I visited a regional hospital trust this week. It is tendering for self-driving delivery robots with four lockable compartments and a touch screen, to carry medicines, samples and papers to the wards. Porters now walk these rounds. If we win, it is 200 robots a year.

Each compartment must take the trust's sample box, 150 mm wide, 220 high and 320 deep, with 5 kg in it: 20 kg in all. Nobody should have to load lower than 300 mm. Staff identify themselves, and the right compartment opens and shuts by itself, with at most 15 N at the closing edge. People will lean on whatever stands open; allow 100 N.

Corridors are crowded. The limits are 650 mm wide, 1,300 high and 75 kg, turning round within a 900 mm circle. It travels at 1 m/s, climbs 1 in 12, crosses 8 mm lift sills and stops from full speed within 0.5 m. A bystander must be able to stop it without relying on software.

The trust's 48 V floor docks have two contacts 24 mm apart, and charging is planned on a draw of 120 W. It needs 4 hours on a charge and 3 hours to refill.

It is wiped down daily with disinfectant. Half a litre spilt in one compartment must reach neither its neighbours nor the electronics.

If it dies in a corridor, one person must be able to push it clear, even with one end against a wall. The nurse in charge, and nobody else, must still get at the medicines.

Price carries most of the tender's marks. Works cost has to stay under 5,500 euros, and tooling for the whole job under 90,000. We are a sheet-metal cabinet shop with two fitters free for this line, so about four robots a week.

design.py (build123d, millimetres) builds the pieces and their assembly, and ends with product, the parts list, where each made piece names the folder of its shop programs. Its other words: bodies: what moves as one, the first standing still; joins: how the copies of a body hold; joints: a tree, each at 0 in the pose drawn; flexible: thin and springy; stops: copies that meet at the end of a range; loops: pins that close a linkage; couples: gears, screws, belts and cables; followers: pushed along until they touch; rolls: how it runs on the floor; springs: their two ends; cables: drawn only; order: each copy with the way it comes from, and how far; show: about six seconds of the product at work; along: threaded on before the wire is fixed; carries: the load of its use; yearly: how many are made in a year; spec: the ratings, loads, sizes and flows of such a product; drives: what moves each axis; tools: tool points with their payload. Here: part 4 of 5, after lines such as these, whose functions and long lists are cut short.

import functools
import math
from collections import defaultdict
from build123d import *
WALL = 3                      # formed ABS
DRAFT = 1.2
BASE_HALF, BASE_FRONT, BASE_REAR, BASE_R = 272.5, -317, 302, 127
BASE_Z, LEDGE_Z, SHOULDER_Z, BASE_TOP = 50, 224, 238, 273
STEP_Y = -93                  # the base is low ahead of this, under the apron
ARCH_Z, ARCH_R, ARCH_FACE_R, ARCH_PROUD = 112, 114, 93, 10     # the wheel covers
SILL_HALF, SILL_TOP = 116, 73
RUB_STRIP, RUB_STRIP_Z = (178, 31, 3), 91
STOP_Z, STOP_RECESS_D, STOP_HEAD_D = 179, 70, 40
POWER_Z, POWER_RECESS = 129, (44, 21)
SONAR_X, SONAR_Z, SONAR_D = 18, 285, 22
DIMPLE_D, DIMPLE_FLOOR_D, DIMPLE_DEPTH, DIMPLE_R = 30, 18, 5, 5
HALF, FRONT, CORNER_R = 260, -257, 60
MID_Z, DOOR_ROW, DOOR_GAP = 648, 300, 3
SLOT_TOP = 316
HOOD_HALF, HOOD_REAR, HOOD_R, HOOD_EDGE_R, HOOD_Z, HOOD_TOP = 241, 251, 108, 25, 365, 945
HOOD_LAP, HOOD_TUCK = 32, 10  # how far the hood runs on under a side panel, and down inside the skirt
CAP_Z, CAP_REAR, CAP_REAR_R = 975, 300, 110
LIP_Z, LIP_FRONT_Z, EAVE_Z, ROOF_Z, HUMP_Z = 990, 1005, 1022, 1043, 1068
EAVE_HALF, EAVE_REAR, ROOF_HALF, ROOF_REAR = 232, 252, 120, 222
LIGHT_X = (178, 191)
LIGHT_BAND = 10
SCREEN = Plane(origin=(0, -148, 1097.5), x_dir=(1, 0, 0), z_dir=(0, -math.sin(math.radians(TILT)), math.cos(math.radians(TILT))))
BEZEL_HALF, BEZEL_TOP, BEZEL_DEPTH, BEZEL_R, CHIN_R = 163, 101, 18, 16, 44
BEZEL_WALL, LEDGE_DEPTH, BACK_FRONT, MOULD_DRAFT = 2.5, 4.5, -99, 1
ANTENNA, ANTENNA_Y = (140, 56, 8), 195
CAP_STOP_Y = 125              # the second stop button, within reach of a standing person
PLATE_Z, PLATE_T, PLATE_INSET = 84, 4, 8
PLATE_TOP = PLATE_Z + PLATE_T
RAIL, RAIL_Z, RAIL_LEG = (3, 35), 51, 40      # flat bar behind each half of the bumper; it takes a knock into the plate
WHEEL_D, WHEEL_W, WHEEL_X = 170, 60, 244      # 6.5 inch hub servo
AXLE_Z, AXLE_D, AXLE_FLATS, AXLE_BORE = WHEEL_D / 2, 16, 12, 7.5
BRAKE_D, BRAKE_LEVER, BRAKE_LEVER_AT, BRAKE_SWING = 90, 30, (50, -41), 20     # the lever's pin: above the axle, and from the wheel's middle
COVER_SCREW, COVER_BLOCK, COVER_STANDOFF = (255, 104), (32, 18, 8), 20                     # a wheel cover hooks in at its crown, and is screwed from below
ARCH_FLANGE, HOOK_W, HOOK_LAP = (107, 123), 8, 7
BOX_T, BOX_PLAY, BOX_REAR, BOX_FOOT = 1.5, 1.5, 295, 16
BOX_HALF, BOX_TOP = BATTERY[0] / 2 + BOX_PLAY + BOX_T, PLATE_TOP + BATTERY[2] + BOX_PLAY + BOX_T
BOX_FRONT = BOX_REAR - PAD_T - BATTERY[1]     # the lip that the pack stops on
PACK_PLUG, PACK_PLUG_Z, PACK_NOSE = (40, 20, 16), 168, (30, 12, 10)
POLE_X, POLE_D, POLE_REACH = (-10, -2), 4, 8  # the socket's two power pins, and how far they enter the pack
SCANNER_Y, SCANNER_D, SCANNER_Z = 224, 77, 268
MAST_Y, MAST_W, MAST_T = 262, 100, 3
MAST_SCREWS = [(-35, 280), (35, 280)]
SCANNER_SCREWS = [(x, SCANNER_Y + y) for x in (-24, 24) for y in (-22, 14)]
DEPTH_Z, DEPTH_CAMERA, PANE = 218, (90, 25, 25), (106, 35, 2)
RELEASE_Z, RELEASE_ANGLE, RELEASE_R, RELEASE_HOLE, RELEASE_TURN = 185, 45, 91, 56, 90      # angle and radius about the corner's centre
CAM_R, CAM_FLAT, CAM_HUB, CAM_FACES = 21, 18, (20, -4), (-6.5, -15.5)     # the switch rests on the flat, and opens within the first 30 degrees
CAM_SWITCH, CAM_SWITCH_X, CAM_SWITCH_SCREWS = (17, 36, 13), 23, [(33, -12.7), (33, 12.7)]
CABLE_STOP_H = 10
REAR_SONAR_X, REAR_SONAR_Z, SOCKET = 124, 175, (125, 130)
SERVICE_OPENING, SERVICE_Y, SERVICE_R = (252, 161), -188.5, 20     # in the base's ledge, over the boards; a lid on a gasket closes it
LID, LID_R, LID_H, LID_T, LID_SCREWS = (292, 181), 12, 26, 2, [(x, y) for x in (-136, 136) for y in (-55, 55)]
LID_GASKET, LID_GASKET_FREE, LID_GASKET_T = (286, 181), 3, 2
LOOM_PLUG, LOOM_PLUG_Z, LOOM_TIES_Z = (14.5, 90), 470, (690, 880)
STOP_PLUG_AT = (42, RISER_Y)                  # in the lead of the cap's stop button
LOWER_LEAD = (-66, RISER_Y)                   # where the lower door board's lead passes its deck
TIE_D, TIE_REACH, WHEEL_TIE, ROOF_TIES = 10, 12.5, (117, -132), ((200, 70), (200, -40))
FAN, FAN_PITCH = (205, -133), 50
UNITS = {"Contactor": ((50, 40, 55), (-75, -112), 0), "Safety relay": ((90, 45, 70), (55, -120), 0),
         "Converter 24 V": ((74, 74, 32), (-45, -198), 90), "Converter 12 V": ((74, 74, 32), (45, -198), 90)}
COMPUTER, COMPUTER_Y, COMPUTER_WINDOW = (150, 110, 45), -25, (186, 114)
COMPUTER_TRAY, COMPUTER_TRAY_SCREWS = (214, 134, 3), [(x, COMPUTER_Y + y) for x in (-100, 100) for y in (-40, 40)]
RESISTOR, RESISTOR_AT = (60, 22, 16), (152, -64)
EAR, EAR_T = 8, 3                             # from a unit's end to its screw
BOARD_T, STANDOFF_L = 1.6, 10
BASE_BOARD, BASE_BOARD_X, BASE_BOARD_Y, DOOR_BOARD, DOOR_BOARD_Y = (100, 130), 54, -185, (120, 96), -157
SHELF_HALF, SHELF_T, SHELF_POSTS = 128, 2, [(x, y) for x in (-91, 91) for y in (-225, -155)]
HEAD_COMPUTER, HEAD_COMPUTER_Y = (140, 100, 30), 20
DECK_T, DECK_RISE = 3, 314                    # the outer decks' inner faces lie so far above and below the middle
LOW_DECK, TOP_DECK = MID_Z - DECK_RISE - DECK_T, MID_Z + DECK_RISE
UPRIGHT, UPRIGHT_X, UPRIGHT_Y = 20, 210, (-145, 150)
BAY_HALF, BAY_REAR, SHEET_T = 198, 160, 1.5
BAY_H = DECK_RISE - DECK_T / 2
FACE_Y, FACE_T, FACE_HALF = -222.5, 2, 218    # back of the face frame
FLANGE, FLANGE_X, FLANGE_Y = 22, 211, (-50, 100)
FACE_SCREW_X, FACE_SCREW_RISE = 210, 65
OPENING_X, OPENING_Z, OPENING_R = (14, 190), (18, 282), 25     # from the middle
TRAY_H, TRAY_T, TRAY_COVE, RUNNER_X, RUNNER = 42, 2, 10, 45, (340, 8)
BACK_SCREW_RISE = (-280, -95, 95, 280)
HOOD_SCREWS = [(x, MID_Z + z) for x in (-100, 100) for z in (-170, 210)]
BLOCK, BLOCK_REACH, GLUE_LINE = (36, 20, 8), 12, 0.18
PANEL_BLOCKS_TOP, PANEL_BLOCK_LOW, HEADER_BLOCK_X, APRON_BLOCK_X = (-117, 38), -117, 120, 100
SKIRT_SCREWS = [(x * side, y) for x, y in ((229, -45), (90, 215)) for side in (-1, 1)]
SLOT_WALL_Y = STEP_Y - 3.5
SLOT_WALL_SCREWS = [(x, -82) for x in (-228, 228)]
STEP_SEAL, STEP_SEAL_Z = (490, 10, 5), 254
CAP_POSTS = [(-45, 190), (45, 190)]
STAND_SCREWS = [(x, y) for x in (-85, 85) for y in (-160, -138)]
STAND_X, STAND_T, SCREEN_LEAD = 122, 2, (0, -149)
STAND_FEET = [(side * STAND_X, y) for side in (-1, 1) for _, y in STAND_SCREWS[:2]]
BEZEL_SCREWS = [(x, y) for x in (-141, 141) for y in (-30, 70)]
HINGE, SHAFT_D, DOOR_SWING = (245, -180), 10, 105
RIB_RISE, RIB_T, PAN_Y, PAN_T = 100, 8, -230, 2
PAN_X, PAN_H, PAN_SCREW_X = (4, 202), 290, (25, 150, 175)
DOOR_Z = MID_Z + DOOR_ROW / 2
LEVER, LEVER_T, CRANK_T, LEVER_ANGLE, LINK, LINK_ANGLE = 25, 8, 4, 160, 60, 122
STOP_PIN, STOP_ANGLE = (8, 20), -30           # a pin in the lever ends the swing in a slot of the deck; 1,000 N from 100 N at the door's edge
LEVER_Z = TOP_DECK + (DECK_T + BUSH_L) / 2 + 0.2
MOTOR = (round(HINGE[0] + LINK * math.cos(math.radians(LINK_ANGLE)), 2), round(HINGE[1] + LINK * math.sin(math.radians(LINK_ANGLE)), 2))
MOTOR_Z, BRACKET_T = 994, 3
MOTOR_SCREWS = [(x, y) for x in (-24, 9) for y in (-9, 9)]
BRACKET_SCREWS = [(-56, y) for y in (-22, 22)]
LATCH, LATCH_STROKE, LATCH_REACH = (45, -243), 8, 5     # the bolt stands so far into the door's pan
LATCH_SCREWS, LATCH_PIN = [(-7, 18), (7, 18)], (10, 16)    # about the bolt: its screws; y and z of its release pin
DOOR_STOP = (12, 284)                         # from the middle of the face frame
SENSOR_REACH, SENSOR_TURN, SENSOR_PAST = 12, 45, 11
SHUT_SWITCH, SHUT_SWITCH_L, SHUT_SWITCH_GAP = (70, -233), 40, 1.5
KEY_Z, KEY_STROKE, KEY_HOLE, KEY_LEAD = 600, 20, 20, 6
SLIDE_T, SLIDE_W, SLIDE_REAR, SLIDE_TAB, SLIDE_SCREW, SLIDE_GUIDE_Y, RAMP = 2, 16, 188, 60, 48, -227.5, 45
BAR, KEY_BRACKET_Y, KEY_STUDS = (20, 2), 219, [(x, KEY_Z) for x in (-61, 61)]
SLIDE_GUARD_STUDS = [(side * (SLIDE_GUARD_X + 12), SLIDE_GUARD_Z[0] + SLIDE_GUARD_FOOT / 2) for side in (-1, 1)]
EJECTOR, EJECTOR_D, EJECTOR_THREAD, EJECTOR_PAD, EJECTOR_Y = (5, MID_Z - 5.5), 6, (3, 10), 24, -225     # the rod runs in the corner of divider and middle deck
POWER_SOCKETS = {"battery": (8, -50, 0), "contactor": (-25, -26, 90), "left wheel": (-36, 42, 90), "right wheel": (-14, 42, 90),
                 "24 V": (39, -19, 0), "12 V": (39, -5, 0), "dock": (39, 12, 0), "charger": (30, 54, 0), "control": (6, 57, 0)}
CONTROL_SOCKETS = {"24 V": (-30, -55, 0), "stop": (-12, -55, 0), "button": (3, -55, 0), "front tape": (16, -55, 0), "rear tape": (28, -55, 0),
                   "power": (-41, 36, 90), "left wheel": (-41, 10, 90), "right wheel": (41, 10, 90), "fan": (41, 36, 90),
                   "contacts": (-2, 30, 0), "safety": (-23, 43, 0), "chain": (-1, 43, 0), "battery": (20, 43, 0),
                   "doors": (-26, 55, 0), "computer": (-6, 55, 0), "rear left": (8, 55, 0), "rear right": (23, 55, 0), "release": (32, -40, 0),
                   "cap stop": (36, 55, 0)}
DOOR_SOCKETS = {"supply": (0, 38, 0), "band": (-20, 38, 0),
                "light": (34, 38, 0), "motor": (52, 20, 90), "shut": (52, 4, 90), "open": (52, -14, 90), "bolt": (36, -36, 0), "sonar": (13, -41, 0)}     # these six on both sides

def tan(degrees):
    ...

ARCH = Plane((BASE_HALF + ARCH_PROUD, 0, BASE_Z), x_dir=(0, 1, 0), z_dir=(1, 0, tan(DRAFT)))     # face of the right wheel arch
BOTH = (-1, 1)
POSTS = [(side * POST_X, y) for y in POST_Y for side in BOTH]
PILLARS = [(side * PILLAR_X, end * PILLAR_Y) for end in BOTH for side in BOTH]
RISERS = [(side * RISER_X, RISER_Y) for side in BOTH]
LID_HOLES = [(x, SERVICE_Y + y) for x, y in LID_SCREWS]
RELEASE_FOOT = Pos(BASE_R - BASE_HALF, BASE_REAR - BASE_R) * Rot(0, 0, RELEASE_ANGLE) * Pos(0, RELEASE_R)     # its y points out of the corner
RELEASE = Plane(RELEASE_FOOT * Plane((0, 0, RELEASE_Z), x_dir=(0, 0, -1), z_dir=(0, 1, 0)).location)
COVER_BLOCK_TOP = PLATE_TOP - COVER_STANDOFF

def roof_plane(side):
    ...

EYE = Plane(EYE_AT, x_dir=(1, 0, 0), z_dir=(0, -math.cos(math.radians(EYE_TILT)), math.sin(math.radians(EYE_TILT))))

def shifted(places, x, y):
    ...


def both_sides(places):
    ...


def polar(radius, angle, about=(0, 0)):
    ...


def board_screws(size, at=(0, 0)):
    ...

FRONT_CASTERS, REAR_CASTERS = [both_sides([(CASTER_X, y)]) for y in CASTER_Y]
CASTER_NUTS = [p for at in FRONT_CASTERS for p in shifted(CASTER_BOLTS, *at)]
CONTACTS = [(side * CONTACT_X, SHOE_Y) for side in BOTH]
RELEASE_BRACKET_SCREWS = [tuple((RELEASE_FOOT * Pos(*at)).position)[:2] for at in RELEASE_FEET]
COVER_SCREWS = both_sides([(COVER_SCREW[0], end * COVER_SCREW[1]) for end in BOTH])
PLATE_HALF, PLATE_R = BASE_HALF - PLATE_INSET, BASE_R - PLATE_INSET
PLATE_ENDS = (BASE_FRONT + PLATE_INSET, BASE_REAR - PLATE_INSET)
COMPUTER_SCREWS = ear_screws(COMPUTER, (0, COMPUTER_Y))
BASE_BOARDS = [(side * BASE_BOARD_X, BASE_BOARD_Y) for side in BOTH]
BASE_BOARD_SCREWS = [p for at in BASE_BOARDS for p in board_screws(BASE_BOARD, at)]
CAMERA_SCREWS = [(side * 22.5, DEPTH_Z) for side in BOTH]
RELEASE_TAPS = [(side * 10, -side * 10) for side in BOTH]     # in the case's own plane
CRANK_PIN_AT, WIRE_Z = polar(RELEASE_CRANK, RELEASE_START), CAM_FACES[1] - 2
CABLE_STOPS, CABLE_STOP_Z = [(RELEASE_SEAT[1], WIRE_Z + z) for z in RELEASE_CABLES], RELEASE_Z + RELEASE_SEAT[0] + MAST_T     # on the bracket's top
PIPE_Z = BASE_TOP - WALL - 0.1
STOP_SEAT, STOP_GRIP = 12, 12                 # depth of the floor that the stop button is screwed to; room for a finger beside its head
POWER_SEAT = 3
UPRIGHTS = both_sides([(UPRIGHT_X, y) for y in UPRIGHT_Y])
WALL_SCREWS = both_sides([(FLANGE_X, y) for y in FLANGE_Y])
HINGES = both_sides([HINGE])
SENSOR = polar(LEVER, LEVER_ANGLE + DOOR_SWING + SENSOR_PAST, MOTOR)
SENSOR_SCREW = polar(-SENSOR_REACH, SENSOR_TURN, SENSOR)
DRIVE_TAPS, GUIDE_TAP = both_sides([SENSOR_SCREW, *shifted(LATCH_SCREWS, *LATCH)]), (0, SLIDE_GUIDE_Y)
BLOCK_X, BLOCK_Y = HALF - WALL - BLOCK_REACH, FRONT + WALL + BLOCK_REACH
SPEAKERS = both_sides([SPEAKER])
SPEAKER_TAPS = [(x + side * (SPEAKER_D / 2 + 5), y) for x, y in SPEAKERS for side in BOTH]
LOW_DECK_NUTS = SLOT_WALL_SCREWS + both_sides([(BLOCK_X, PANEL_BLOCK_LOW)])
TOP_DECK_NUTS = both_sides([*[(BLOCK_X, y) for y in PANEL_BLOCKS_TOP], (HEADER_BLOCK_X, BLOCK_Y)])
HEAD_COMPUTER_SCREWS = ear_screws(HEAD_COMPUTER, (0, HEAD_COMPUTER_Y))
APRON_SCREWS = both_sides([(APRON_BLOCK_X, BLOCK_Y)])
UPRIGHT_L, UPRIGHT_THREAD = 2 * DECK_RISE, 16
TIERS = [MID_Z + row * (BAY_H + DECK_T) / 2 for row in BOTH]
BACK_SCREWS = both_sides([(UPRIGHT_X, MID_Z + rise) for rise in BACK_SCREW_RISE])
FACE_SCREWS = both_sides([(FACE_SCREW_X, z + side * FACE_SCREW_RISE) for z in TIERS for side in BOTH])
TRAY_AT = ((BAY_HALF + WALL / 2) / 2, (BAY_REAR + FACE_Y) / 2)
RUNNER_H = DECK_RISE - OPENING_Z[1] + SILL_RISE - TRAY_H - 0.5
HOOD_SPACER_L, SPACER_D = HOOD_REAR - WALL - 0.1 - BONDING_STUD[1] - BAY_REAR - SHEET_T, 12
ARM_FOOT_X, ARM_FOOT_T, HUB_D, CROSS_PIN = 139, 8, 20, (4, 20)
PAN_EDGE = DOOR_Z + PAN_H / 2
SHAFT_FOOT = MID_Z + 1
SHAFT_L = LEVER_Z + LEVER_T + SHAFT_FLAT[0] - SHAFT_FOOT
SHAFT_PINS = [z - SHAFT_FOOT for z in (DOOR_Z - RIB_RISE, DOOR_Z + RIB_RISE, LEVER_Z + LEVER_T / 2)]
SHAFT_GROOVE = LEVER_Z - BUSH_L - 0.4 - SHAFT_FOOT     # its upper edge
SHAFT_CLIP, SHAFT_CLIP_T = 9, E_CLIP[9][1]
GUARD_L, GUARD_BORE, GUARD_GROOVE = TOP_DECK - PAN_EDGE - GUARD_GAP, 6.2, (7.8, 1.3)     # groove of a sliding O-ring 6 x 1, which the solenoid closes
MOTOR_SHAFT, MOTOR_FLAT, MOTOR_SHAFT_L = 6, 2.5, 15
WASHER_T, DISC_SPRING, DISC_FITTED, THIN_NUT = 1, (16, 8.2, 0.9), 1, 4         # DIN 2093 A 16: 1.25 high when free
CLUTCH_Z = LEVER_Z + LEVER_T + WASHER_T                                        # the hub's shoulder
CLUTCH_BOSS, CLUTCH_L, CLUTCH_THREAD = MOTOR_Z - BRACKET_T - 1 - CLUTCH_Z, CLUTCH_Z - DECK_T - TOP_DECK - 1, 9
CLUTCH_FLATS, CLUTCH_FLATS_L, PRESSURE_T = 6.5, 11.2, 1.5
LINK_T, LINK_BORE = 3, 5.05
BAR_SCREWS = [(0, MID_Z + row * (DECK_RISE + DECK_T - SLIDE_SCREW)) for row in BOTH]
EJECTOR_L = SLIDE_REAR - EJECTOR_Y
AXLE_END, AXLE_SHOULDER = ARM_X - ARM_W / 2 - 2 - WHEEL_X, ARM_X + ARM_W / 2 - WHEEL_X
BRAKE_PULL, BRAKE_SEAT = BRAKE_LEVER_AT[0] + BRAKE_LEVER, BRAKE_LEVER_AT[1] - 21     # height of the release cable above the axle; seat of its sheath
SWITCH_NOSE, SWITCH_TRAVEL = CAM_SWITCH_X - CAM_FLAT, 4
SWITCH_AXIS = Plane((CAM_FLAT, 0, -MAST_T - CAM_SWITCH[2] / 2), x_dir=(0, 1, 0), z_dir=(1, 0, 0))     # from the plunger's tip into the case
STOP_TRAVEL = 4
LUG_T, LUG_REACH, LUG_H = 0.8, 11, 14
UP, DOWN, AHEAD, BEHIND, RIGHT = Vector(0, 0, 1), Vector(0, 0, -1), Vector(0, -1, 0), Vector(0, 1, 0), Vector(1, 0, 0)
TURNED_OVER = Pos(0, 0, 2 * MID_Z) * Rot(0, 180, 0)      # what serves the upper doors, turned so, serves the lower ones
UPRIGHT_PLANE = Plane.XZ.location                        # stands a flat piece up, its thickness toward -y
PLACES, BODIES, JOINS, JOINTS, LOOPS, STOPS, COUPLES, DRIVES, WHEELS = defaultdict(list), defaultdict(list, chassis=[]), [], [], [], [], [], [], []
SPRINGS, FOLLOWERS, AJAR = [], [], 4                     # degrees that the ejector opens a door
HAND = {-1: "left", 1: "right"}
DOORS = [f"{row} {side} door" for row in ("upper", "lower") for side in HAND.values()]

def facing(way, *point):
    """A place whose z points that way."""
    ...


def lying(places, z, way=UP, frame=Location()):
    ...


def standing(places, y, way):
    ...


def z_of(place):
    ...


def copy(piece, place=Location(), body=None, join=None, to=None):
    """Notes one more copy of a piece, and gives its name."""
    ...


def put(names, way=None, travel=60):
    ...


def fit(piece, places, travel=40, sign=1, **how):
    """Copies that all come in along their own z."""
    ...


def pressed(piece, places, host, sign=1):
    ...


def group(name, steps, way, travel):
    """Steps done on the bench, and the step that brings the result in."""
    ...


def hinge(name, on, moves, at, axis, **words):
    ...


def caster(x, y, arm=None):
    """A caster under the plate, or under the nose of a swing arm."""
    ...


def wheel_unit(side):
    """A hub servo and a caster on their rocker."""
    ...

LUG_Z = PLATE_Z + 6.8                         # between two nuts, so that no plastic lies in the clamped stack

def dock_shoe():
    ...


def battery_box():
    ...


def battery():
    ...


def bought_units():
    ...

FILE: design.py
def computer_tray():
    under = PLATE_Z - COMPUTER_TRAY[2]
    tray = copy("Computer tray", Pos(0, 0, under))
    bench = [put(tray), pressed("Clinch nut M4", lying(COMPUTER_SCREWS, under, DOWN), tray),
             fit("Navigation computer", lying([(0, COMPUTER_Y)], PLATE_Z)), fit("Screw M4x8", lying(COMPUTER_SCREWS, PLATE_Z + EAR_T))]
    return [*group("computer tray", bench, DOWN, 100), fit("Screw M4x8", lying(COMPUTER_TRAY_SCREWS, under, DOWN))]


SHELF_Z = PLATE_TOP + HOOD_SPACER_L
BASE_BOARD_Z, WHEEL_TIE_Z, ROOF_TIE_Z = SHELF_Z + STANDOFF_L, SHELF_Z + SHELF_T + TIE_REACH, BASE_TOP - WALL - TIE_REACH


def board_shelf():
    shelf = copy("Board shelf", Pos(0, 0, SHELF_Z))
    bench = [put(shelf), pressed("Standoff M3x10", lying(BASE_BOARD_SCREWS, SHELF_Z), shelf, -1),
             put([copy("Cable tie", place, join="glue", to=shelf) for place in lying(both_sides([WHEEL_TIE]), WHEEL_TIE_Z, AHEAD)], UP)]
    return [fit("Hood spacer", lying(SHELF_POSTS, PLATE_TOP), 120), fit("Screw M4x12", lying(SHELF_POSTS, PLATE_Z, DOWN), 100),
            *group("board shelf", bench, UP, 60), fit("Screw M4x12", lying(SHELF_POSTS, SHELF_Z + SHELF_T)),
            put([copy(board, Pos(*at, BASE_BOARD_Z)) for board, at in zip(("Power board", "Control board"), BASE_BOARDS)], UP),
            fit("Screw M3x6", lying(BASE_BOARD_SCREWS, BASE_BOARD_Z + BOARD_T))]


def scanner_mast():
    bench = [put(copy("Scanner mast")), fit("Laser scanner", lying([(0, SCANNER_Y)], SCANNER_Z)),
             fit("Screw M3x8", lying(SCANNER_SCREWS, SCANNER_Z - MAST_T, DOWN), 100)]
    return [*group("scanner", bench, UP, 120), fit("Nut M4", lying(MAST_SCREWS, BOX_TOP + MAST_T), 130),
            fit("Depth camera", standing([(0, DEPTH_Z)], MAST_Y + MAST_T, BEHIND)), fit("Screw M3x8", standing(CAMERA_SCREWS, MAST_Y, AHEAD))]


def brake_release():
    """The knob that draws both brakes off. It stays there, past dead centre, and its switch holds the stop circuit open."""
    place, out, body, back = RELEASE.location, RELEASE.z_dir, "release knob", CAM_FACES[1]
    from_behind = lambda places, z: lying(places, z, DOWN, place)
    bracket, case = copy("Release bracket", RELEASE_FOOT), copy("Release case", place)
    knob, cam, washer = copy("Release knob", place, body), copy("Release cam", place, body), copy("Curved washer", *from_behind([(0, 0)], -MAST_T))
    switch = [copy("Release switch", place), copy("Switch plunger", place * SWITCH_AXIS.location, "switch plunger")]
    hinge("brake release", "chassis", body, (place * Pos(0, 0, 5)).position, out, range=[0, RELEASE_TURN], holds_by=[washer, cam])
    JOINTS.append({"name": "release switch", "type": "slide", "on": "chassis", "moves": "switch plunger",
                   "at": list((place * SWITCH_AXIS.location * Pos(0, 0, SWITCH_NOSE + 4)).position), "axis": list(DOWN), "range": [0, CAM_R - CAM_FLAT]})
    FOLLOWERS.append({"joint": "release switch", "between": [switch[1], cam], "toward": -1})
    STOPS.extend({"joint": "brake release", "at": at, "between": [case, knob]} for at in (0, RELEASE_TURN))
    return [put(bracket, UP), fit("Screw M4x8", lying(RELEASE_BRACKET_SCREWS, PLATE_TOP + MAST_T), 130),
            put(case, out), fit("Tapping screw 2.9x9.5", from_behind(RELEASE_TAPS, -MAST_T)), put(knob, out), put(washer, -out, 40),
            *group("release cam", [put(cam), fit("Insert M4", from_behind([CRANK_PIN_AT], back), 25, body=body, join="press", to=cam)], -out, 40),
            fit("Tapping screw 2.9x9.5", from_behind([(0, 0)], back + 3), body=body), fit("Shoulder screw", from_behind([CRANK_PIN_AT], back), body=body),
            put(switch, -out, 40), fit("Screw M3x16", from_behind(CAM_SWITCH_SCREWS, -MAST_T - CAM_SWITCH[2])),
            fit("Cable stop", lying(CABLE_STOPS, CABLE_STOP_Z, UP, RELEASE_FOOT))]


def arch_place(side):
    return Rot(0, 0, 90 - 90 * side) * ARCH.location


def wheel_cover(side):
    """It goes in low, and slides up until its hook is behind the flange and its blocks meet their standoffs."""
    place, out, name = arch_place(side), RIGHT * side, HAND[side] + " wheel cover"
    cover, screws = copy("Wheel cover", place), [at for at in COVER_SCREWS if at[0] * side > 0]
    blocks = [copy("Cover block", Pos(*at, COVER_BLOCK_TOP) * Rot(0, 0, 90 - 90 * side), join="glue", to=cover) for at in screws]
    bench = [put(cover), fit("Rub strip", [place * Pos(0, RUB_STRIP_Z - BASE_Z, 0.1)], join="glue", to=cover),
             put([copy("Cover hook", place, join="glue", to=cover), *blocks], -out)]
    return [{"group": name, "steps": bench}, {"put": ["@" + name], "path": [list(Plane(place).y_dir * -(HOOK_LAP + 1.5)), list(out * 80)]},
            fit("Screw M4x16", lying(screws, COVER_BLOCK_TOP - COVER_BLOCK[2], DOWN))]


def board_lid():
    seat = LEDGE_Z + LID_GASKET_T
    return [fit("Lid gasket", lying([(0, SERVICE_Y)], LEDGE_Z), join="glue", to="Base shell-1"), fit("Board lid", lying([(0, SERVICE_Y)], seat)),
            fit("Screw M4x16", lying(LID_HOLES, seat + LID_T))]


def on_base_wall(end, x, z, depth=0):
    """A place on the drafted front (-1) or rear (1) wall of the base, looking out."""
    y = (BASE_FRONT if end < 0 else BASE_REAR) - end * (z - BASE_Z) * tan(DRAFT)
    return facing(Vector(0, end, tan(DRAFT)).normalized(), x, y, z) * Pos(0, 0, -depth)


def stop_button(place, name):
    """A latching stop button, with its nut behind a panel 3 thick."""
    button = [copy("Stop switch", place), copy("Stop head", place, name + " head")]
    JOINTS.append({"name": name + " button", "type": "slide", "on": "chassis", "moves": name + " head", "at": list(place.position), "axis": list(-z_of(place)),
                   "range": [0, STOP_TRAVEL], "holds_by": button})
    STOPS.extend({"joint": name + " button", "at": at, "between": button} for at in (0, STOP_TRAVEL))
    return [put(button, z_of(place), 70), fit("Panel nut M22", [place * Pos(0, 0, -8)], 50, -1)]


def base_shell():
    shell = copy("Base shell")
    stop, power, socket = on_base_wall(-1, 0, STOP_Z, STOP_SEAT), on_base_wall(-1, 0, POWER_Z, POWER_SEAT), on_base_wall(1, *SOCKET)
    bench = [put(shell),
             fit("Stop bezel", [on_base_wall(-1, 0, STOP_Z)], sign=-1, join="glue", to=shell), *stop_button(stop, "stop"),
             fit("Power bezel", [on_base_wall(-1, 0, POWER_Z)], sign=-1, join="glue", to=shell), fit("Power button", [power]),
             fit("Panel nut M16", [on_base_wall(-1, 0, POWER_Z, WALL + 2.5 + 3)], sign=-1),
             fit("Charge socket", [socket]), fit("Panel nut M16", [socket * Pos(0, 0, -WALL - 3)], sign=-1),
             fit("Sonar", [on_base_wall(1, side * REAR_SONAR_X, REAR_SONAR_Z, -1) for side in BOTH], join="glue", to=shell),
             fit("Camera pane", [on_base_wall(1, 0, DEPTH_Z, WALL + PANE[2] + 0.1)], sign=-1, join="glue", to=shell),
             fit("Loom pipe", lying(RISERS, PIPE_Z), 80, -1, join="glue", to=shell),
             fit("Post seal", lying(POSTS[:2], LEDGE_Z - WALL) + lying(POSTS[2:], BASE_TOP - WALL), join="snap", to=shell),
             fit("Scanner seal", lying([(0, SCANNER_Y)], BASE_TOP - WALL), join="snap", to=shell),
             put([copy("Cable tie", place, join="glue", to=shell) for place in lying(ROOF_TIES, ROOF_TIE_Z, BEHIND)], DOWN)]
    for side in BOTH:
        bench.append(fit("Arch flange", [arch_place(side) * Pos(0, 0, -ARCH_PROUD - WALL - 0.1)], sign=-1, join="glue", to=shell))
    for x, y in LID_HOLES:
        place = Pos(x, y, LEDGE_Z - WALL - 0.1 - BLOCK[2]) * Rot(0, 0, -math.copysign(90, x))
        block = copy("Fixing block", place, join="glue", to=shell)
        bench += group(block.lower(), [put(block), pressed("Insert M4", [place * Pos(0, 0, BLOCK[2])], block)], DOWN, 60)
    for end, name in ((-1, "Front"), (1, "Rear")):
        rubber = copy(name + " bumper", join="glue", to=shell)
        bench += group(name.lower() + " bumper", [put(rubber), put(copy(name + " tape switch", join="glue", to=rubber), DOWN, 30)], BEHIND * end, 240)
    return [fit("Front pillar", lying(PILLARS[:2], PLATE_TOP), 200), fit("Rear pillar", lying(PILLARS[2:], PLATE_TOP), 200),
            fit("Screw M5x16", lying(PILLARS, PLATE_Z, DOWN)), *group("base shell", bench, UP, 300),
            fit("Screw M5x16", lying(PILLARS[:2], LEDGE_Z) + lying(PILLARS[2:], BASE_TOP - DIMPLE_DEPTH), 100)]


def chassis():
    plate = copy("Chassis plate", Pos(0, 0, PLATE_Z))
    rails = [put(copy("Bumper rail", Pos(0, y, RAIL_Z) * Rot(0, 0, 90 - 90 * end), join="weld", to=plate), BEHIND * end, 200)     # stitched along the plate's edge, MIG
             for end, y in zip(BOTH, PLATE_ENDS)]
    return [put(plate), *rails, pressed("Clinch nut M5", lying(CASTER_NUTS, PLATE_TOP), plate), pressed("Standoff M4x20", lying(COVER_SCREWS, PLATE_TOP, DOWN), plate, -1),
            *[step for at in FRONT_CASTERS for step in caster(*at)], *dock_shoe(), *wheel_unit(-1), *wheel_unit(1),
            *battery_box(), *bought_units(), *computer_tray(), *board_shelf(), *scanner_mast(), *brake_release(),
            *base_shell(), *wheel_cover(-1), *wheel_cover(1), *board_lid()]


DECK_FACE = TOP_DECK + DECK_T
DOOR_BOARD_Z = TOP_DECK + STANDOFF_L
DOOR_BOARD_SCREWS = board_screws(DOOR_BOARD, (0, DOOR_BOARD_Y))


def deck_fittings(deck, z, frame, nuts):
    """What is pressed into an outer deck; frame says which, and nuts lie on its inner face."""
    return [put(deck), pressed("Clinch nut M4", lying(nuts + both_sides(shifted(BRACKET_SCREWS, *MOTOR)), TOP_DECK, DOWN, frame), deck),
            pressed("Standoff M3x10", lying(DOOR_BOARD_SCREWS, TOP_DECK, UP, frame), deck, -1),
            fit("Hinge bush", lying(HINGES, z + DECK_T), join="snap", to=deck), fit("Grommet", lying(RISERS, z), join="snap", to=deck),
            fit("Bolt guard", lying(both_sides([LATCH]), TOP_DECK, UP, frame), sign=-1, join="glue", to=deck)]


def tier(z):
    """Two side walls with their nuts, and the divider."""
    steps = []
    for side in BOTH:
        wall = copy("Side wall", Pos(0, 0, z) * Rot(0, 90 - 90 * side, 0))
        bench = [put(wall), pressed("Clinch nut M4", lying([(side * FLANGE_X, y) for y in FLANGE_Y], z + BAY_H / 2 - SHEET_T, DOWN), wall),
                 pressed("Clinch nut M4", standing([(side * FACE_SCREW_X, z + end * FACE_SCREW_RISE) for end in BOTH], FACE_Y + SHEET_T, BEHIND), wall)]
        steps += group(wall.lower(), bench, UP, 330)
    return [*steps, put(copy("Divider", Plane.YZ.offset(-WALL / 2).location * Pos(0, z - BAY_H / 2)), UP, 330)]


def trays(deck, z, rise):
    """The two trays of a tier; the lower ones stand on runners."""
    steps = []
    for x, y in both_sides([TRAY_AT]):
        tray = copy("Tray", Pos(x, y, z + rise), join=None if rise else "rests", to=deck)
        runners = [copy("Tray runner", Pos(x + side * RUNNER_X, y, z + rise) * Plane.YZ.location, join="glue", to=tray) for side in BOTH if rise]
        JOINS.extend([runner, deck, "rests"] for runner in runners)
        steps += group(tray.lower(), [put(tray), put(runners, DOWN, 30)], UP, 330) if rise else [put(tray, UP, 330)]
    return steps


def frame():
    # the compartments' seams, bend reliefs and tab slots get a bead of silicone, which is not drawn
    low, middle, top = copy("Lower deck", Pos(0, 0, LOW_DECK)), copy("Middle deck", Pos(0, 0, MID_Z - DECK_T / 2)), copy("Top deck", Pos(0, 0, TOP_DECK))
    floor = LOW_DECK + DECK_T
    steps = [*deck_fittings(low, LOW_DECK, TURNED_OVER, LOW_DECK_NUTS),
             pressed("Clinch nut M4", lying(WALL_SCREWS, LOW_DECK, DOWN), low), pressed("Standoff M4x15", lying(SKIRT_SCREWS, floor, DOWN), low, -1),
             fit("Post", lying(POSTS, PLATE_TOP), sign=-1), fit("Screw M8x20", lying(POSTS, floor)),
             fit("Grommet", lying([LOWER_LEAD], LOW_DECK), join="snap", to=low),
             *tier(TIERS[0]), fit("Screw M4x8", lying(WALL_SCREWS, floor + SHEET_T)), *trays(low, floor, RUNNER_H),
             *group("middle deck", [put(middle), fit("Hinge bush", lying(HINGES, MID_Z + DECK_T / 2), join="snap", to=middle)], UP, 60),
             *tier(TIERS[1]), fit("Screw M4x8", lying(WALL_SCREWS, MID_Z + DECK_T / 2 + SHEET_T)), *trays(middle, MID_Z + DECK_T / 2, 0),
             fit("Upright", lying(UPRIGHTS, floor), 650), fit("Screw M5x16", lying(UPRIGHTS, LOW_DECK, DOWN))]
    for rise in BACK_SCREW_RISE:
        nuts = [copy("T-nut", place) for place in standing(both_sides([(UPRIGHT_X, MID_Z + rise)]), BAY_REAR, BEHIND)]     # each stays where it is pushed, by its sprung ball
        steps.append(put(nuts, UP, DECK_RISE - rise + 20))
    return [*steps, put(copy("Face frame", Pos(0, FACE_Y) * UPRIGHT_PLANE), UP, UPRIGHT_L + 20), fit("Screw M4x6", standing(FACE_SCREWS, FACE_Y - FACE_T, AHEAD)),
            *group("top deck", [*deck_fittings(top, TOP_DECK, Location(), TOP_DECK_NUTS), pressed("Standoff M4x10", lying(HEAD_COMPUTER_SCREWS, TOP_DECK), top, -1)], UP, 60),
            fit("Screw M5x16", lying(UPRIGHTS, DECK_FACE)), fit("Screw M4x8", lying(WALL_SCREWS, DECK_FACE))]


def back_wall():
    back = BAY_REAR + SHEET_T
    wall = copy("Back wall", Pos(0, back) * UPRIGHT_PLANE)
    bench = [put(wall), pressed("Stud M4x10", standing(KEY_STUDS + SLIDE_GUARD_STUDS, BAY_REAR, BEHIND), wall, -1),
             put([copy("Cable tie", Pos(*at, z), join="glue", to=wall) for at in RISERS for z in LOOM_TIES_Z], BEHIND)]
    for at, plug in zip([*RISERS, STOP_PLUG_AT], ("Door loom plug", "Head loom plug", "Stop loom plug")):
        tie = copy("Plug tie", Pos(*at, LOOM_PLUG_Z), join="glue", to=wall)
        bench += [put(tie, BEHIND), fit(plug, lying([at], LOOM_PLUG_Z), 60, join="clamp", to=tie)]
    return [*group("back wall", bench, BEHIND, 130), fit("Screw M4x6", standing(BACK_SCREWS, back, BEHIND))]


def hood():
    """Screwed from inside the compartments: it guards the key release, and comes off only with the doors open."""
    shell = copy("Hood")
    bench = [put(shell), fit("Bonding stud", standing(HOOD_SCREWS, HOOD_REAR - WALL - 0.1, AHEAD), join="glue", to=shell),
             fit("Hood spacer", standing(HOOD_SCREWS, BAY_REAR + SHEET_T, BEHIND), sign=-1)]
    return [{"group": "hood", "steps": bench}, {"put": ["@hood"], "path": [[0, 0, HOOD_TUCK + 1.5], [0, 380, 0]]}, fit("Screw M4x12", standing(HOOD_SCREWS, BAY_REAR, AHEAD))]


def ejector():
    body = "key release"
    pad = copy("Ejector pad", Pos(0, EJECTOR_Y) * UPRIGHT_PLANE, body)
    bench = [put(pad), fit("Stud M3x10", standing([EJECTOR], EJECTOR_Y - SLIDE_T, BEHIND), 25, -1, body=body, join="press", to=pad),
             fit("Ejector rod", standing([EJECTOR], EJECTOR_Y, BEHIND), body=body)]
    return group("ejector", bench, AHEAD, EJECTOR_L + 20)


def release_slide(frame):
    place = frame * Pos(0, 0, DECK_FACE)
    slide = copy("Release slide", place, "key release")
    nut = fit("Clinch nut M4", [place * facing(AHEAD, 0, SLIDE_REAR - SLIDE_T, -SLIDE_SCREW)], 25, body="key release", join="press", to=slide)
    return [*group(slide.lower(), [put(slide), nut], z_of(place), SLIDE_TAB + 20), fit("Guide screw", lying([GUIDE_TAP], DECK_FACE, UP, frame))]


def key_release():
    """The key is turned and pushed in: about 40 N lift the bolts, then 4 x 10 N slip the doors' clutches. It holds the bolts up until it is turned back."""
    place, body = facing(BEHIND, 0, KEY_BRACKET_Y, KEY_Z), "key release"
    lock = [copy("Key lock", place), copy("Lock plunger", place, body)]
    JOINTS.append({"name": body, "type": "slide", "on": "chassis", "moves": body, "at": list(place.position), "axis": list(AHEAD), "range": [0, KEY_STROKE],
                   "holds_by": lock, "after": {door + " bolt": LATCH_STROKE for door in DOORS} | {door: AJAR for door in DOORS}})
    STOPS.extend({"joint": body, "at": at, "between": lock} for at in (0, KEY_STROKE))
    bench = [put(copy("Lock bracket")), put(lock, BEHIND), fit("Panel nut M16", [place * Pos(0, 0, -SLIDE_T - 3)], sign=-1),
             put(copy("Release bar", Pos(0, SLIDE_REAR), body), AHEAD), fit("Screw M4x8", standing([(0, KEY_Z)], SLIDE_REAR, AHEAD), body=body)]
    return [*group(body, bench, BEHIND, 100), fit("Nut M4", standing(KEY_STUDS, BAY_REAR + SHEET_T + SLIDE_T, BEHIND), 100),
            fit("Screw M4x6", standing(BAR_SCREWS, SLIDE_REAR + BAR[1], BEHIND), body=body), fit("Screw M3x8", standing([EJECTOR], SLIDE_REAR + BAR[1], BEHIND), body=body),
            put(copy("Slide guard"), BEHIND, 150), fit("Nut M4", standing(SLIDE_GUARD_STUDS, BAY_REAR + SHEET_T + SLIDE_T, BEHIND), 100)]


def door(side, row):
    """A door with its hinge and stop, its gearmotor, clutch, crank and link, its two end switches and its bolt."""
    name = f"{'upper' if row > 0 else 'lower'} {HAND[side]} door"
    frame, hand = Location() if row > 0 else TURNED_OVER, side * row
    leaf, crank_body, link_body, bolt_body, outward, up = name, name + " crank", name + " link", name + " bolt", UP * row, (0, 0, side)
    flat = lambda z: frame * Pos(0, 0, z) * Rot(0, 90 - 90 * hand, 0)                       # for pieces that are turned over on the left
    spot = lambda at, z, way=UP: frame * facing(way, hand * at[0], at[1], z)
    turned_in = lambda at, z: spot(at, z) * Rot(0, 0, 90 - 90 * hand)                       # for pieces that are turned round on the left
    lever_z, link_z = LEVER_Z + LEVER_T / 2, LEVER_Z + LEVER_T + LINK_T / 2 + 0.2
    lever_pin, crank_pin = polar(LEVER, LEVER_ANGLE, HINGE), polar(LEVER, LEVER_ANGLE, MOTOR)
    ribs = [DOOR_Z + end * RIB_RISE for end in BOTH]

    skin, pan = copy("Door skin A" if hand > 0 else "Door skin B", frame, leaf), copy("Door pan", flat(DOOR_Z), leaf)
    arms = [copy("Hinge arm", flat(z), leaf) for z in ribs]
    bench = [put(skin), put([copy("Door rib", flat(z), leaf, "glue", skin) for z in ribs], BEHIND),
             put(copy("Door stile", flat(DOOR_Z), leaf, "glue", skin), BEHIND), put(arms, BEHIND, 90), put(pan, BEHIND, 110),
             fit("Tapping screw 3.5x22", [spot((x, PAN_Y + PAN_T), z, BEHIND) for x in PAN_SCREW_X for z in ribs], body=leaf),
             fit("Door gasket", [spot((sum(OPENING_X) / 2, PAN_Y + PAN_T), DOOR_Z, BEHIND)], 90, body=leaf, join="glue", to=pan)]
    buffer = copy("Door stop", spot((DOOR_STOP[0], FACE_Y - FACE_T), MID_Z + DOOR_STOP[1], BEHIND), join="glue", to="Face frame-1")
    steps = [put(buffer, AHEAD, 50), {"group": name, "steps": bench}, {"put": ["@" + name], "path": [[0, -3, 0], [side * 270, 0, 0]]},
             fit("Door shaft", [spot(HINGE, SHAFT_FOOT)], SHAFT_L + 20, body=leaf),
             put(copy("E-clip 9", spot(HINGE, SHAFT_FOOT + SHAFT_GROOVE - SHAFT_CLIP_T - 0.02) * Rot(0, 0, 90 + 90 * hand), leaf), RIGHT * side, 30)]
    lever = copy("Door lever", flat(lever_z) * Pos(*HINGE) * Rot(0, 0, LEVER_ANGLE), leaf)
    stop = copy("Stop pin", spot(polar(LEVER, LEVER_ANGLE + STOP_ANGLE, HINGE), LEVER_Z + LEVER_T - STOP_PIN[1]), leaf, "press", lever)
    steps += [fit("Door switch", [spot(SENSOR, DECK_FACE) * Rot(0, 0, 90 + hand * (SENSOR_TURN - 90))]), fit("Screw M3x6", [spot(SENSOR_SCREW, DECK_FACE + EAR_T)]),
              fit("Shut switch", [spot(SHUT_SWITCH, PAN_EDGE + SHUT_SWITCH_GAP)]), fit("Thin nut M8x1", [spot(SHUT_SWITCH, DECK_FACE)]),
              *group(name + " lever", [put(lever), put(stop, -outward, 30)], outward, 60),
              put([copy("Cross pin", spot((HINGE[0], HINGE[1] - CROSS_PIN[1] / 2), SHAFT_FOOT + z, BEHIND), leaf, "press", hub) for z, hub in zip(SHAFT_PINS, (*arms, lever))], BEHIND, 30)]

    on_shaft = lambda z: spot(MOTOR, z) * Rot(0, 0, 90 + hand * (LEVER_ANGLE - 90))
    motor = [copy("Gearmotor case", turned_in(MOTOR, MOTOR_Z)), copy("Gearmotor shaft", on_shaft(MOTOR_Z), crank_body)]
    washer_z = LEVER_Z + LEVER_T - CRANK_T - WASHER_T
    spring_z = washer_z - PRESSURE_T - DISC_FITTED
    stack_up = (("Thrust washer", on_shaft(LEVER_Z + LEVER_T)), ("Crank", flat(LEVER_Z + LEVER_T - CRANK_T / 2) * Pos(*MOTOR) * Rot(0, 0, LEVER_ANGLE)),
                ("Thrust washer", on_shaft(washer_z)), ("Pressure washer", on_shaft(washer_z - PRESSURE_T)), ("Disc spring", on_shaft(spring_z)),
                *[("Thin nut M8", on_shaft(spring_z - k * THIN_NUT)) for k in (1, 2)])
    arm = [put(copy("Clutch hub", on_shaft(CLUTCH_Z), crank_body)), *[put(copy(piece, place, crank_body), -outward, 30) for piece, place in stack_up],
           put(copy("Link", flat(link_z) * Pos(*lever_pin) * Rot(0, 0, LINK_ANGLE), link_body), outward, 20),
           fit("Shoulder screw", [spot(crank_pin, LEVER_Z + LEVER_T)], body=crank_body)]
    bench = [put(copy("Motor bracket", turned_in(MOTOR, DECK_FACE))), put(motor, outward),
             fit("Screw M3x8", [spot(at, MOTOR_Z - BRACKET_T, DOWN) for at in shifted(MOTOR_SCREWS, *MOTOR)]), *group(crank_body, arm, -outward, 40),
             fit("Set screw M4x6", [on_shaft(CLUTCH_Z) * facing(-RIGHT, -MOTOR_FLAT - 6, 0, CLUTCH_BOSS / 2)], body=crank_body)]
    bolt = [copy("Bolt solenoid", spot(LATCH, DECK_FACE)), copy("Bolt", spot(LATCH, DECK_FACE), bolt_body)]
    steps += [*group(name + " drive", bench, outward, 70), fit("Screw M4x8", [spot(at, DECK_FACE + BRACKET_T) for at in shifted(BRACKET_SCREWS, *MOTOR)]),
              fit("Shoulder screw", [spot(lever_pin, LEVER_Z + LEVER_T)], 60, body=leaf),
              fit("Bolt seal", [spot(LATCH, DECK_FACE - GUARD_GROOVE[1] / 2)]), put(bolt, outward, 70), fit("Screw M3x6", [spot(at, DECK_FACE + EAR_T) for at in shifted(LATCH_SCREWS, *LATCH)])]

    JOINTS.append({"name": bolt_body, "type": "slide", "on": "chassis", "moves": bolt_body, "at": list(spot(LATCH, DECK_FACE + 7).position), "axis": list(outward),
                   "range": [0, LATCH_STROKE], "holds_by": bolt})             # the return spring inside the solenoid holds it out
    STOPS.extend({"joint": bolt_body, "at": at, "between": bolt} for at in (0, LATCH_STROKE))
    hinge(name, "chassis", leaf, spot(HINGE, DOOR_Z).position, up, range=[0, DOOR_SWING], after={bolt_body: LATCH_STROKE})
    STOPS.extend({"joint": name, "at": at, "between": pair} for at, pair in ((0, [pan, buffer]), (DOOR_SWING, [stop, "Top deck-1" if row > 0 else "Lower deck-1"])))
    hinge(link_body, leaf, link_body, spot(lever_pin, link_z).position, up)
    hinge(crank_body, "chassis", crank_body, spot(MOTOR, MOTOR_Z + 7).position, up)
    LOOPS.append({"between": [link_body, crank_body], "at": list(spot(crank_pin, link_z).position), "axis": list(up)})
    DRIVES.extend([{"joint": name, "by": motor, "rated": 1.5, "peak": 2.5, "speed": 60},     # the parallel crank and lever pass the torque 1:1
                   {"joint": bolt_body, "by": bolt, "rated": 5, "peak": 10, "speed": 80}])
    return steps


def door_board(frame):
    return [fit("Door board", [frame * Pos(0, DOOR_BOARD_Y, DOOR_BOARD_Z)]), fit("Screw M3x6", lying(DOOR_BOARD_SCREWS, DOOR_BOARD_Z + BOARD_T, UP, frame))]


def cover(name, blocks, way, comes_from, extra=lambda shell: []):
    """A cover with its bonded blocks (x, y, which deck: 1 top, -1 lower), screwed to the decks' outer faces."""
    shell, turn = copy(name), Rot(0, 0, math.degrees(math.atan2(way.Y, way.X)) - 90)
    levels = {1: DECK_FACE, -1: LOW_DECK - BLOCK[2]}
    bench = [put(shell), put([copy("Fixing block", Pos(x, y, levels[deck]) * turn, join="glue", to=shell) for x, y, deck in blocks], -way, 80), *extra(shell)]
    screws = [fit("Screw M4x16", [facing(UP * deck, x, y, MID_Z + deck * (DECK_RISE + DECK_T + BLOCK[2])) for x, y, on in blocks if on == deck])
              for deck in sorted({block[2] for block in blocks})]
    return [*group(name.lower(), bench, comes_from, 140), *screws]

def side_panel(side):
    blocks = [*[(side * BLOCK_X, y, 1) for y in PANEL_BLOCKS_TOP], (side * BLOCK_X, PANEL_BLOCK_LOW, -1)]
    hand, way = HAND[side].title(), RIGHT * side
    return cover(hand + " panel", blocks, way, way, lambda shell: [put(copy(hand + " window insert", join="glue", to=shell), -way)])


def apron():
    """Screwed from above, so that it can be drawn off forward on the finished robot, once the lower doors are opened by motor or key."""
    shell, blocks = copy("Apron"), [Pos(*at, LOW_DECK - BLOCK[2]) * Rot(0, 0, 180) for at in APRON_SCREWS]
    bench = [put(shell)]
    for place in blocks:
        block = copy("Fixing block", place, join="glue", to=shell)
        bench += [put(block, BEHIND, 80), pressed("Insert M4", [place * Pos(0, 0, BLOCK[2])], block)]
    return [*group("apron", bench, AHEAD, 140), fit("Screw M4x10", lying(APRON_SCREWS, LOW_DECK + DECK_T))]


def head():
    cap, stand, band = copy("Cap"), copy("Screen stand"), copy("Light band", Pos(0, 0, DECK_FACE), join="glue", to="Top deck-1")
    bench = [put(cap), fit("Cap post", lying(CAP_POSTS, DECK_FACE), 110, -1, join="glue", to=cap),
             put(copy("Antenna", Pos(0, ANTENNA_Y, HUMP_Z + 0.1), join="glue", to=cap), UP), *stop_button(facing(UP, 0, CAP_STOP_Y, HUMP_Z), "cap stop")]
    for side in BOTH:
        guide, roof = copy(HAND[side].title() + " light guide", roof_plane(side).location, join="glue", to=cap), roof_plane(side)
        strip = roof.location * Pos(side * (sum(LIGHT_X) / 2 - ROOF_HALF), 0, -2 * WALL - 0.05) * Rot(180, 0, 90)
        bench += [put(guide, -roof.z_dir, 80), fit("LED strip", [strip], 80, join="glue", to=guide)]
    bezel = copy("Bezel", SCREEN.location)
    pod = copy("Reader pod", SCREEN.location, join="glue", to=bezel)
    face = [put(bezel), fit("Camera", [EYE.location], join="glue", to=bezel), put(pod, -SCREEN.z_dir),
            put(copy("Code reader", SCREEN.location, join="glue", to=pod), -SCREEN.y_dir, 30)]
    nuts = [pressed("Clinch nut M4", lying(STAND_SCREWS, ROOF_Z - WALL - STAND_T, DOWN), stand), pressed("Clinch nut M4", lying(STAND_FEET, DECK_FACE + STAND_T), stand)]
    bench += [*group("screen stand", [put(stand), *nuts], DOWN, 100),
              put(copy("Screen back", SCREEN.location), UP, 80), fit("Screw M4x12", lying(STAND_SCREWS, ROOF_Z + WALL), 100),
              {"group": "bezel", "steps": face}, {"put": ["@bezel"], "path": [[0, -5, 0], list(SCREEN.z_dir * 80)]},
              fit("Tapping screw 2.9x9.5", lying(BEZEL_SCREWS, BEZEL_WALL - BEZEL_DEPTH, UP, SCREEN.location)),
              fit("Display", [SCREEN.location], join="glue", to=bezel)]       # on stretch-release tape
    return [put(copy("Screen computer", Pos(0, HEAD_COMPUTER_Y, TOP_DECK + STANDOFF_L)), UP), fit("Screw M4x8", lying(HEAD_COMPUTER_SCREWS, TOP_DECK + STANDOFF_L + EAR_T)),
            fit("Speaker", lying(SPEAKERS, DECK_FACE)), fit("Screw M3x6", lying(SPEAKER_TAPS, DECK_FACE + EAR_T)),
            put(band, UP), put(copy("LED strip", facing(AHEAD, 0, CAP_REAR - LIGHT_BAND - 0.05, DECK_FACE + LIGHT_BAND / 2), join="glue", to=band), UP),
            *group("cap", bench, UP, 130), fit("Screw M4x8", lying(STAND_FEET, TOP_DECK, DOWN))]     # through the open upper doors


def cabinet():
    return [*frame(), *back_wall(), *ejector(), *release_slide(Location()), *release_slide(TURNED_OVER), *apron(),
            *[step for row in BOTH for side in BOTH for step in door(side, row)], *door_board(Location()), *door_board(TURNED_OVER),
            put(copy("Slot wall"), DOWN, 260), fit("Screw M4x8", lying(SLOT_WALL_SCREWS, LOW_DECK - SHEET_T, DOWN), 100),
            fit("Step seal", standing([(0, STEP_SEAL_Z)], SLOT_WALL_Y + SHEET_T, BEHIND), join="glue", to="Slot wall-1"),
            *side_panel(-1), *side_panel(1),
            *cover("Header", [(side * HEADER_BLOCK_X, BLOCK_Y, 1) for side in BOTH], AHEAD, UP),
            fit("Sonar", standing([(side * SONAR_X, SONAR_Z) for side in BOTH], FRONT - 6, AHEAD), join="glue", to="Apron-1"),
            *head(), fit("Tapping screw 3.5x22", lying(CAP_POSTS, TOP_DECK, DOWN)), *key_release(),
            put(copy("Skirt"), DOWN, 380), fit("Screw M4x8", lying(SKIRT_SCREWS, SLOT_TOP, DOWN))]


ORDER = [*chassis(), *group("cabinet", cabinet(), UP, 260), fit("Screw M8x20", lying(POSTS, PLATE_Z, DOWN)), *hood(), *battery()]


# ---------------------------------------------------------------- cables
RED, DARK, GREY = "red rubber", "black rubber", "grey plastic"
BEND = 3.5                                    # radius of a bend, in diameters
PLUG_Z, DOOR_PLUG_Z = BASE_BOARD_Z + BOARD_T + 2, DOOR_BOARD_Z + BOARD_T + 2
DROP_Y, FRONT_DROP_Y = [BASE_BOARD_Y + end * (BASE_BOARD[1] / 2 + 8) for end in (1, -1)]     # leads drop behind and ahead of the shelf
LANE_X, LANE_Z = 121, PLATE_TOP + 13          # run along the plate,
STEP_Z = LEDGE_Z - WALL - 7                   # or pass under the base's step
TOP_OF = {name: PLATE_TOP + size[2] for name, (size, _, _) in UNITS.items()}
COMPUTER_TOP = PLATE_Z + COMPUTER[2]


def face_of(name, axis, side):
    """Where a side face of a bought unit lies along x (0) or y (1)."""
    size, at, _ = UNITS[name]
    return at[axis] + side * size[axis] / 2


def cable(d, finish, *corners, frame=Location(), first=(), last="chassis", sheath=0):
    """A cable through corners, each rounded; its first marks and its last may ride on other bodies. A wire bends as its sheath does."""
    points = [(frame * Pos(*corner)).position for corner in corners]
    ways = [(b - a).normalized() for a, b in zip(points, points[1:])]
    marks = [(points[0], ways[0])]
    for corner, before, after in zip(points[1:], ways, ways[1:]):
        run = BEND * (sheath or d) * tan(before.get_angle(after) / 2)
        marks += [(corner - before * run, before), (corner + after * run, after)]
    marks.append((points[-1], ways[-1]))
    marks = [mark for mark, following in zip(marks, [*marks[1:], None]) if following is None or (following[0] - mark[0]).length > 0.5]
    bodies = [*first, *["chassis"] * (len(marks) - len(first) - 1), last]
    rounded = lambda vector, digits: [round(v, digits) + 0.0 for v in vector]
    return {"d": d, "finish": finish, "through": [[body, rounded(at, 2), rounded(way, 3)] for body, (at, way) in zip(bodies, marks)]}


def from_socket(sockets, name, height, shift=(0, 0)):
    """The first two corners of a lead that rises from a socket of the power or the control board."""
    x, y = sockets[name][0] + BASE_BOARD_X * (1 if sockets is CONTROL_SOCKETS else -1) + shift[0], sockets[name][1] + BASE_BOARD_Y + shift[1]
    return (x, y, PLUG_Z), (x, y, height)


def dropped(sockets, name, height, x, low, shift=(0, 0), y=DROP_Y):
    return *from_socket(sockets, name, height, shift), (x, y, height), (x, y, low)


def under_step(sockets, name, height=STEP_Z):
    start, top = from_socket(sockets, name, height)
    return start, top, (top[0], STEP_Y + 15, height)


def from_door_board(name, side, height):
    x, y = side * DOOR_SOCKETS[name][0], DOOR_BOARD_Y + DOOR_SOCKETS[name][1]
    return (x, y, DOOR_PLUG_Z), (x, y, height)


def behind(place, depth, run):
    """The last two corners of a lead into the back of a panel part."""
    return [tuple((place * Pos(0, 0, -depth - more)).position) for more in (run, 0)]


def to_computer(x, high, turn, plug):
    """The last corners of a lead to the navigation computer: a loop that lets the computer down through the plate."""
    low = COMPUTER_TOP + 20
    return (x, turn, high), (x, turn, low), (x, plug, low), (x, plug, COMPUTER_TOP)


def wheel_cables(side):
    """Two power cores of 1.5 mm2 in silicone, the signal lead and the resistor's lead leave the hollow axle side by side, in a bow that takes
    up the arm's swing; a tie ends it. The brake's Bowden cable runs to the release knob."""
    name, arm, end = HAND[side] + " wheel", HAND[side] + " arm", side * (WHEEL_X + AXLE_END)
    out = lambda y, z, reach, bow: ((end, y, AXLE_Z + z), (end - side * reach, y, AXLE_Z + z), (end - side * reach, y, AXLE_Z + bow))
    resistor, (tie_x, tie_y) = (side * RESISTOR_AT[0], RESISTOR_AT[1] + 15), WHEEL_TIE
    tied = lambda x, z, high: [(side * tie_x + x, y, level) for y, level in ((tie_y + 45, WHEEL_TIE_Z + z), (tie_y - 20 + z, WHEEL_TIE_Z + z), (tie_y - 20 + z, high))]
    routes = [(2.4, colour, *out(pole * 2.5, -0.3, 15.5, 45), *tied(pole * 1.4, -2, 240 + 3 * pole), *from_socket(POWER_SOCKETS, name, 240 + 3 * pole, (0, pole * 2.5))[::-1])
              for pole, colour in zip(BOTH, (DARK, RED))]
    routes += [(3.4, GREY, *out(0, 2, 12.5, 50), *tied(0, 2, 233), *from_socket(CONTROL_SOCKETS, name, 233)[::-1]),
               (3, DARK, *out(0, -2.2, 19, 55), (*resistor, AXLE_Z + 55), (*resistor, PLATE_TOP + RESISTOR[2]))]
    pull = AXLE_Z + BRAKE_PULL
    across = ((100, 40, 240), (-85, 110, 250), (-100, 210, 256)) if side > 0 else ((-110, 30, 240), (-118, 195, 256))
    over_stop = lambda z: tuple((RELEASE_FOOT * Pos(*CABLE_STOPS[side < 0], CABLE_STOP_Z + z)).position)
    way = [(side * 150, 0, pull), *across, over_stop(CABLE_STOP_H + 19)]
    sheath = cable(5, DARK, (side * (WHEEL_X + BRAKE_SEAT + 2), 0, pull), *way, over_stop(3), first=[arm] * 2)
    wire = cable(1.5, "steel", (side * (WHEEL_X + BRAKE_LEVER_AT[1] - 4), 0, pull), *way, over_stop(-MAST_T - 5), tuple(RELEASE.from_local_coords((*CRANK_PIN_AT, WIRE_Z + side))),
                 first=[HAND[side] + " brake lever", arm], last="release knob", sheath=5)     # its eye on the crank pin is left off
    return [*[cable(*route, first=[arm] * 3) for route in routes], sheath, wire]


def tape_lead(end):
    """Turns under the rim of the shell, and runs up its inside to the control board."""
    tape, inside, y, low = BASE_HALF + 6.3, PLATE_HALF + 2.1, end * (SILL_HALF + 8), BASE_Z - 7
    (x, first), (_, second) = ROOF_TIES
    way = ((inside - 28, y, ROOF_TIE_Z), (x, first + 30, ROOF_TIE_Z), (x, second - 12, ROOF_TIE_Z), (x - 10, STEP_Y + 18, STEP_Z)) if end > 0 else ()
    return cable(2, DARK, (tape, y + end * 10, BASE_Z), (tape, y + end * 10, low), (inside, y, low), (inside, y, PLATE_TOP + 20), (inside - 22, y, STEP_Z - 4), *way,
                 (SHELF_HALF, BASE_BOARD_Y + 20 - 4 * end, STEP_Z - 4), *from_socket(CONTROL_SOCKETS, ("front" if end < 0 else "rear") + " tape", STEP_Z - 4)[::-1])


def base_cables():
    power, control, pack = POWER_SOCKETS, CONTROL_SOCKETS, BOX_FRONT - BOX_T - PACK_PLUG[2]
    relay_y = UNITS["Safety relay"][1][1]
    converter_front, converter_side = face_of("Converter 12 V", 1, -1), face_of("Converter 12 V", 0, 1)
    to_pack = lambda x: ((x, pack - 30, PACK_PLUG_Z), (x, pack, PACK_PLUG_Z))
    to_converter = lambda sockets, name, high, x: (*dropped(sockets, name, high, x, LANE_Z, y=FRONT_DROP_Y), (x, converter_front, LANE_Z))
    cables = [*wheel_cables(-1), *wheel_cables(1), tape_lead(-1), tape_lead(1)]
    for side, colour in zip(BOTH, (DARK, RED)):
        x, stud, (contact_x, contact_y) = power["battery"][0] - BASE_BOARD_X + side * 3.6, UNITS["Contactor"][1][0] + side * 13, CONTACTS[side > 0]
        cables += [cable(4, colour, *dropped(power, "battery", 228, x, PACK_PLUG_Z, (side * 3.6, 0)), *to_pack(POLE_X[side > 0])),
                   cable(4, RED, *dropped(power, "contactor", 224, stud, TOP_OF["Contactor"], (0, side * 3.6))),
                   cable(3, colour, *dropped(power, "dock", 234, contact_x, LUG_Z + LUG_H, (side * 2, 0), contact_y + LUG_REACH)),
                   cable(3, GREY, *under_step(control, "rear " + HAND[side], STEP_Z + side * 2), (side * REAR_SONAR_X, SCANNER_Y, STEP_Z + side * 2),
                         *behind(on_base_wall(1, side * REAR_SONAR_X, REAR_SONAR_Z), 21, 20))]
    cables += [cable(4, "yellow plastic", *dropped(control, name, 228, x, TOP_OF["Safety relay"])) for name, x in (("safety", 38), ("chain", 55), ("contacts", 69))]
    return cables + [
        cable(4, RED, *to_converter(power, "24 V", 220, -30)), cable(4, RED, *to_converter(power, "12 V", 227, 26)), cable(4, RED, *to_converter(control, "24 V", 242, -70)),
        cable(4, RED, (converter_side, -175, LANE_Z), (LANE_X, -175, LANE_Z), (LANE_X, 20, LANE_Z), *to_computer(70, COMPUTER_TOP + 20, 20, -60)[1:]),
        cable(4, RED, *under_step(power, "charger", STEP_Z - 8), (SOCKET[0] - 30, SCANNER_Y, STEP_Z - 8), *behind(on_base_wall(1, *SOCKET), 14, 22)),
        cable(3, GREY, *from_socket(power, "control", 220), *from_socket(control, "power", 220)[::-1]),
        cable(3, GREY, *dropped(control, "battery", 228, 83, PACK_PLUG_Z), *to_pack(10)),
        cable(3, GREY, *dropped(control, "button", 212, BASE_BOARD_X + 3, 150, y=FRONT_DROP_Y - 4), *behind(on_base_wall(-1, 0, POWER_Z), POWER_SEAT + 24, 13)),
        cable(3, GREY, *from_socket(control, "computer", STEP_Z - 14), *to_computer(BASE_BOARD_X + control["computer"][0], STEP_Z - 14, 15, -60)),
        cable(3, DARK, *dropped(control, "fan", 204, SHELF_HALF + 10, LANE_Z, y=FAN[1] - 27), (FAN[0] - 30, FAN[1] - 15, LANE_Z)),
        cable(4, "yellow plastic", *behind(on_base_wall(-1, 0, STOP_Z), STOP_SEAT + 38, 14.5)[::-1], (0, FRONT_DROP_Y + 8, 220), *from_socket(control, "stop", 220)[::-1]),
        cable(3, "yellow plastic", *under_step(control, "release", STEP_Z - 4), (-60, 70, STEP_Z + 10), (-110, 165, STEP_Z - 14),
              *behind(RELEASE.location * Pos(CAM_SWITCH_SCREWS[0][0], 0), MAST_T + CAM_SWITCH[2], 25)),
        cable(3, "yellow plastic", (face_of("Safety relay", 0, -1), relay_y, 135), (face_of("Contactor", 0, 1), relay_y, 135)),
        cable(4, DARK, (0, SCANNER_Y, SCANNER_Z), (0, SCANNER_Y, BOX_TOP + 5), (-60, 60, BOX_TOP + 5), *to_computer(-60, BOX_TOP + 5, -65, 10)),
        cable(4, DARK, (0, MAST_Y + MAST_T, DEPTH_Z), (0, MAST_Y - 14, DEPTH_Z), (-20, SCANNER_Y, BOX_TOP + 10), (-70, 60, BOX_TOP + 10), *to_computer(-70, BOX_TOP + 10, -65, 10))]
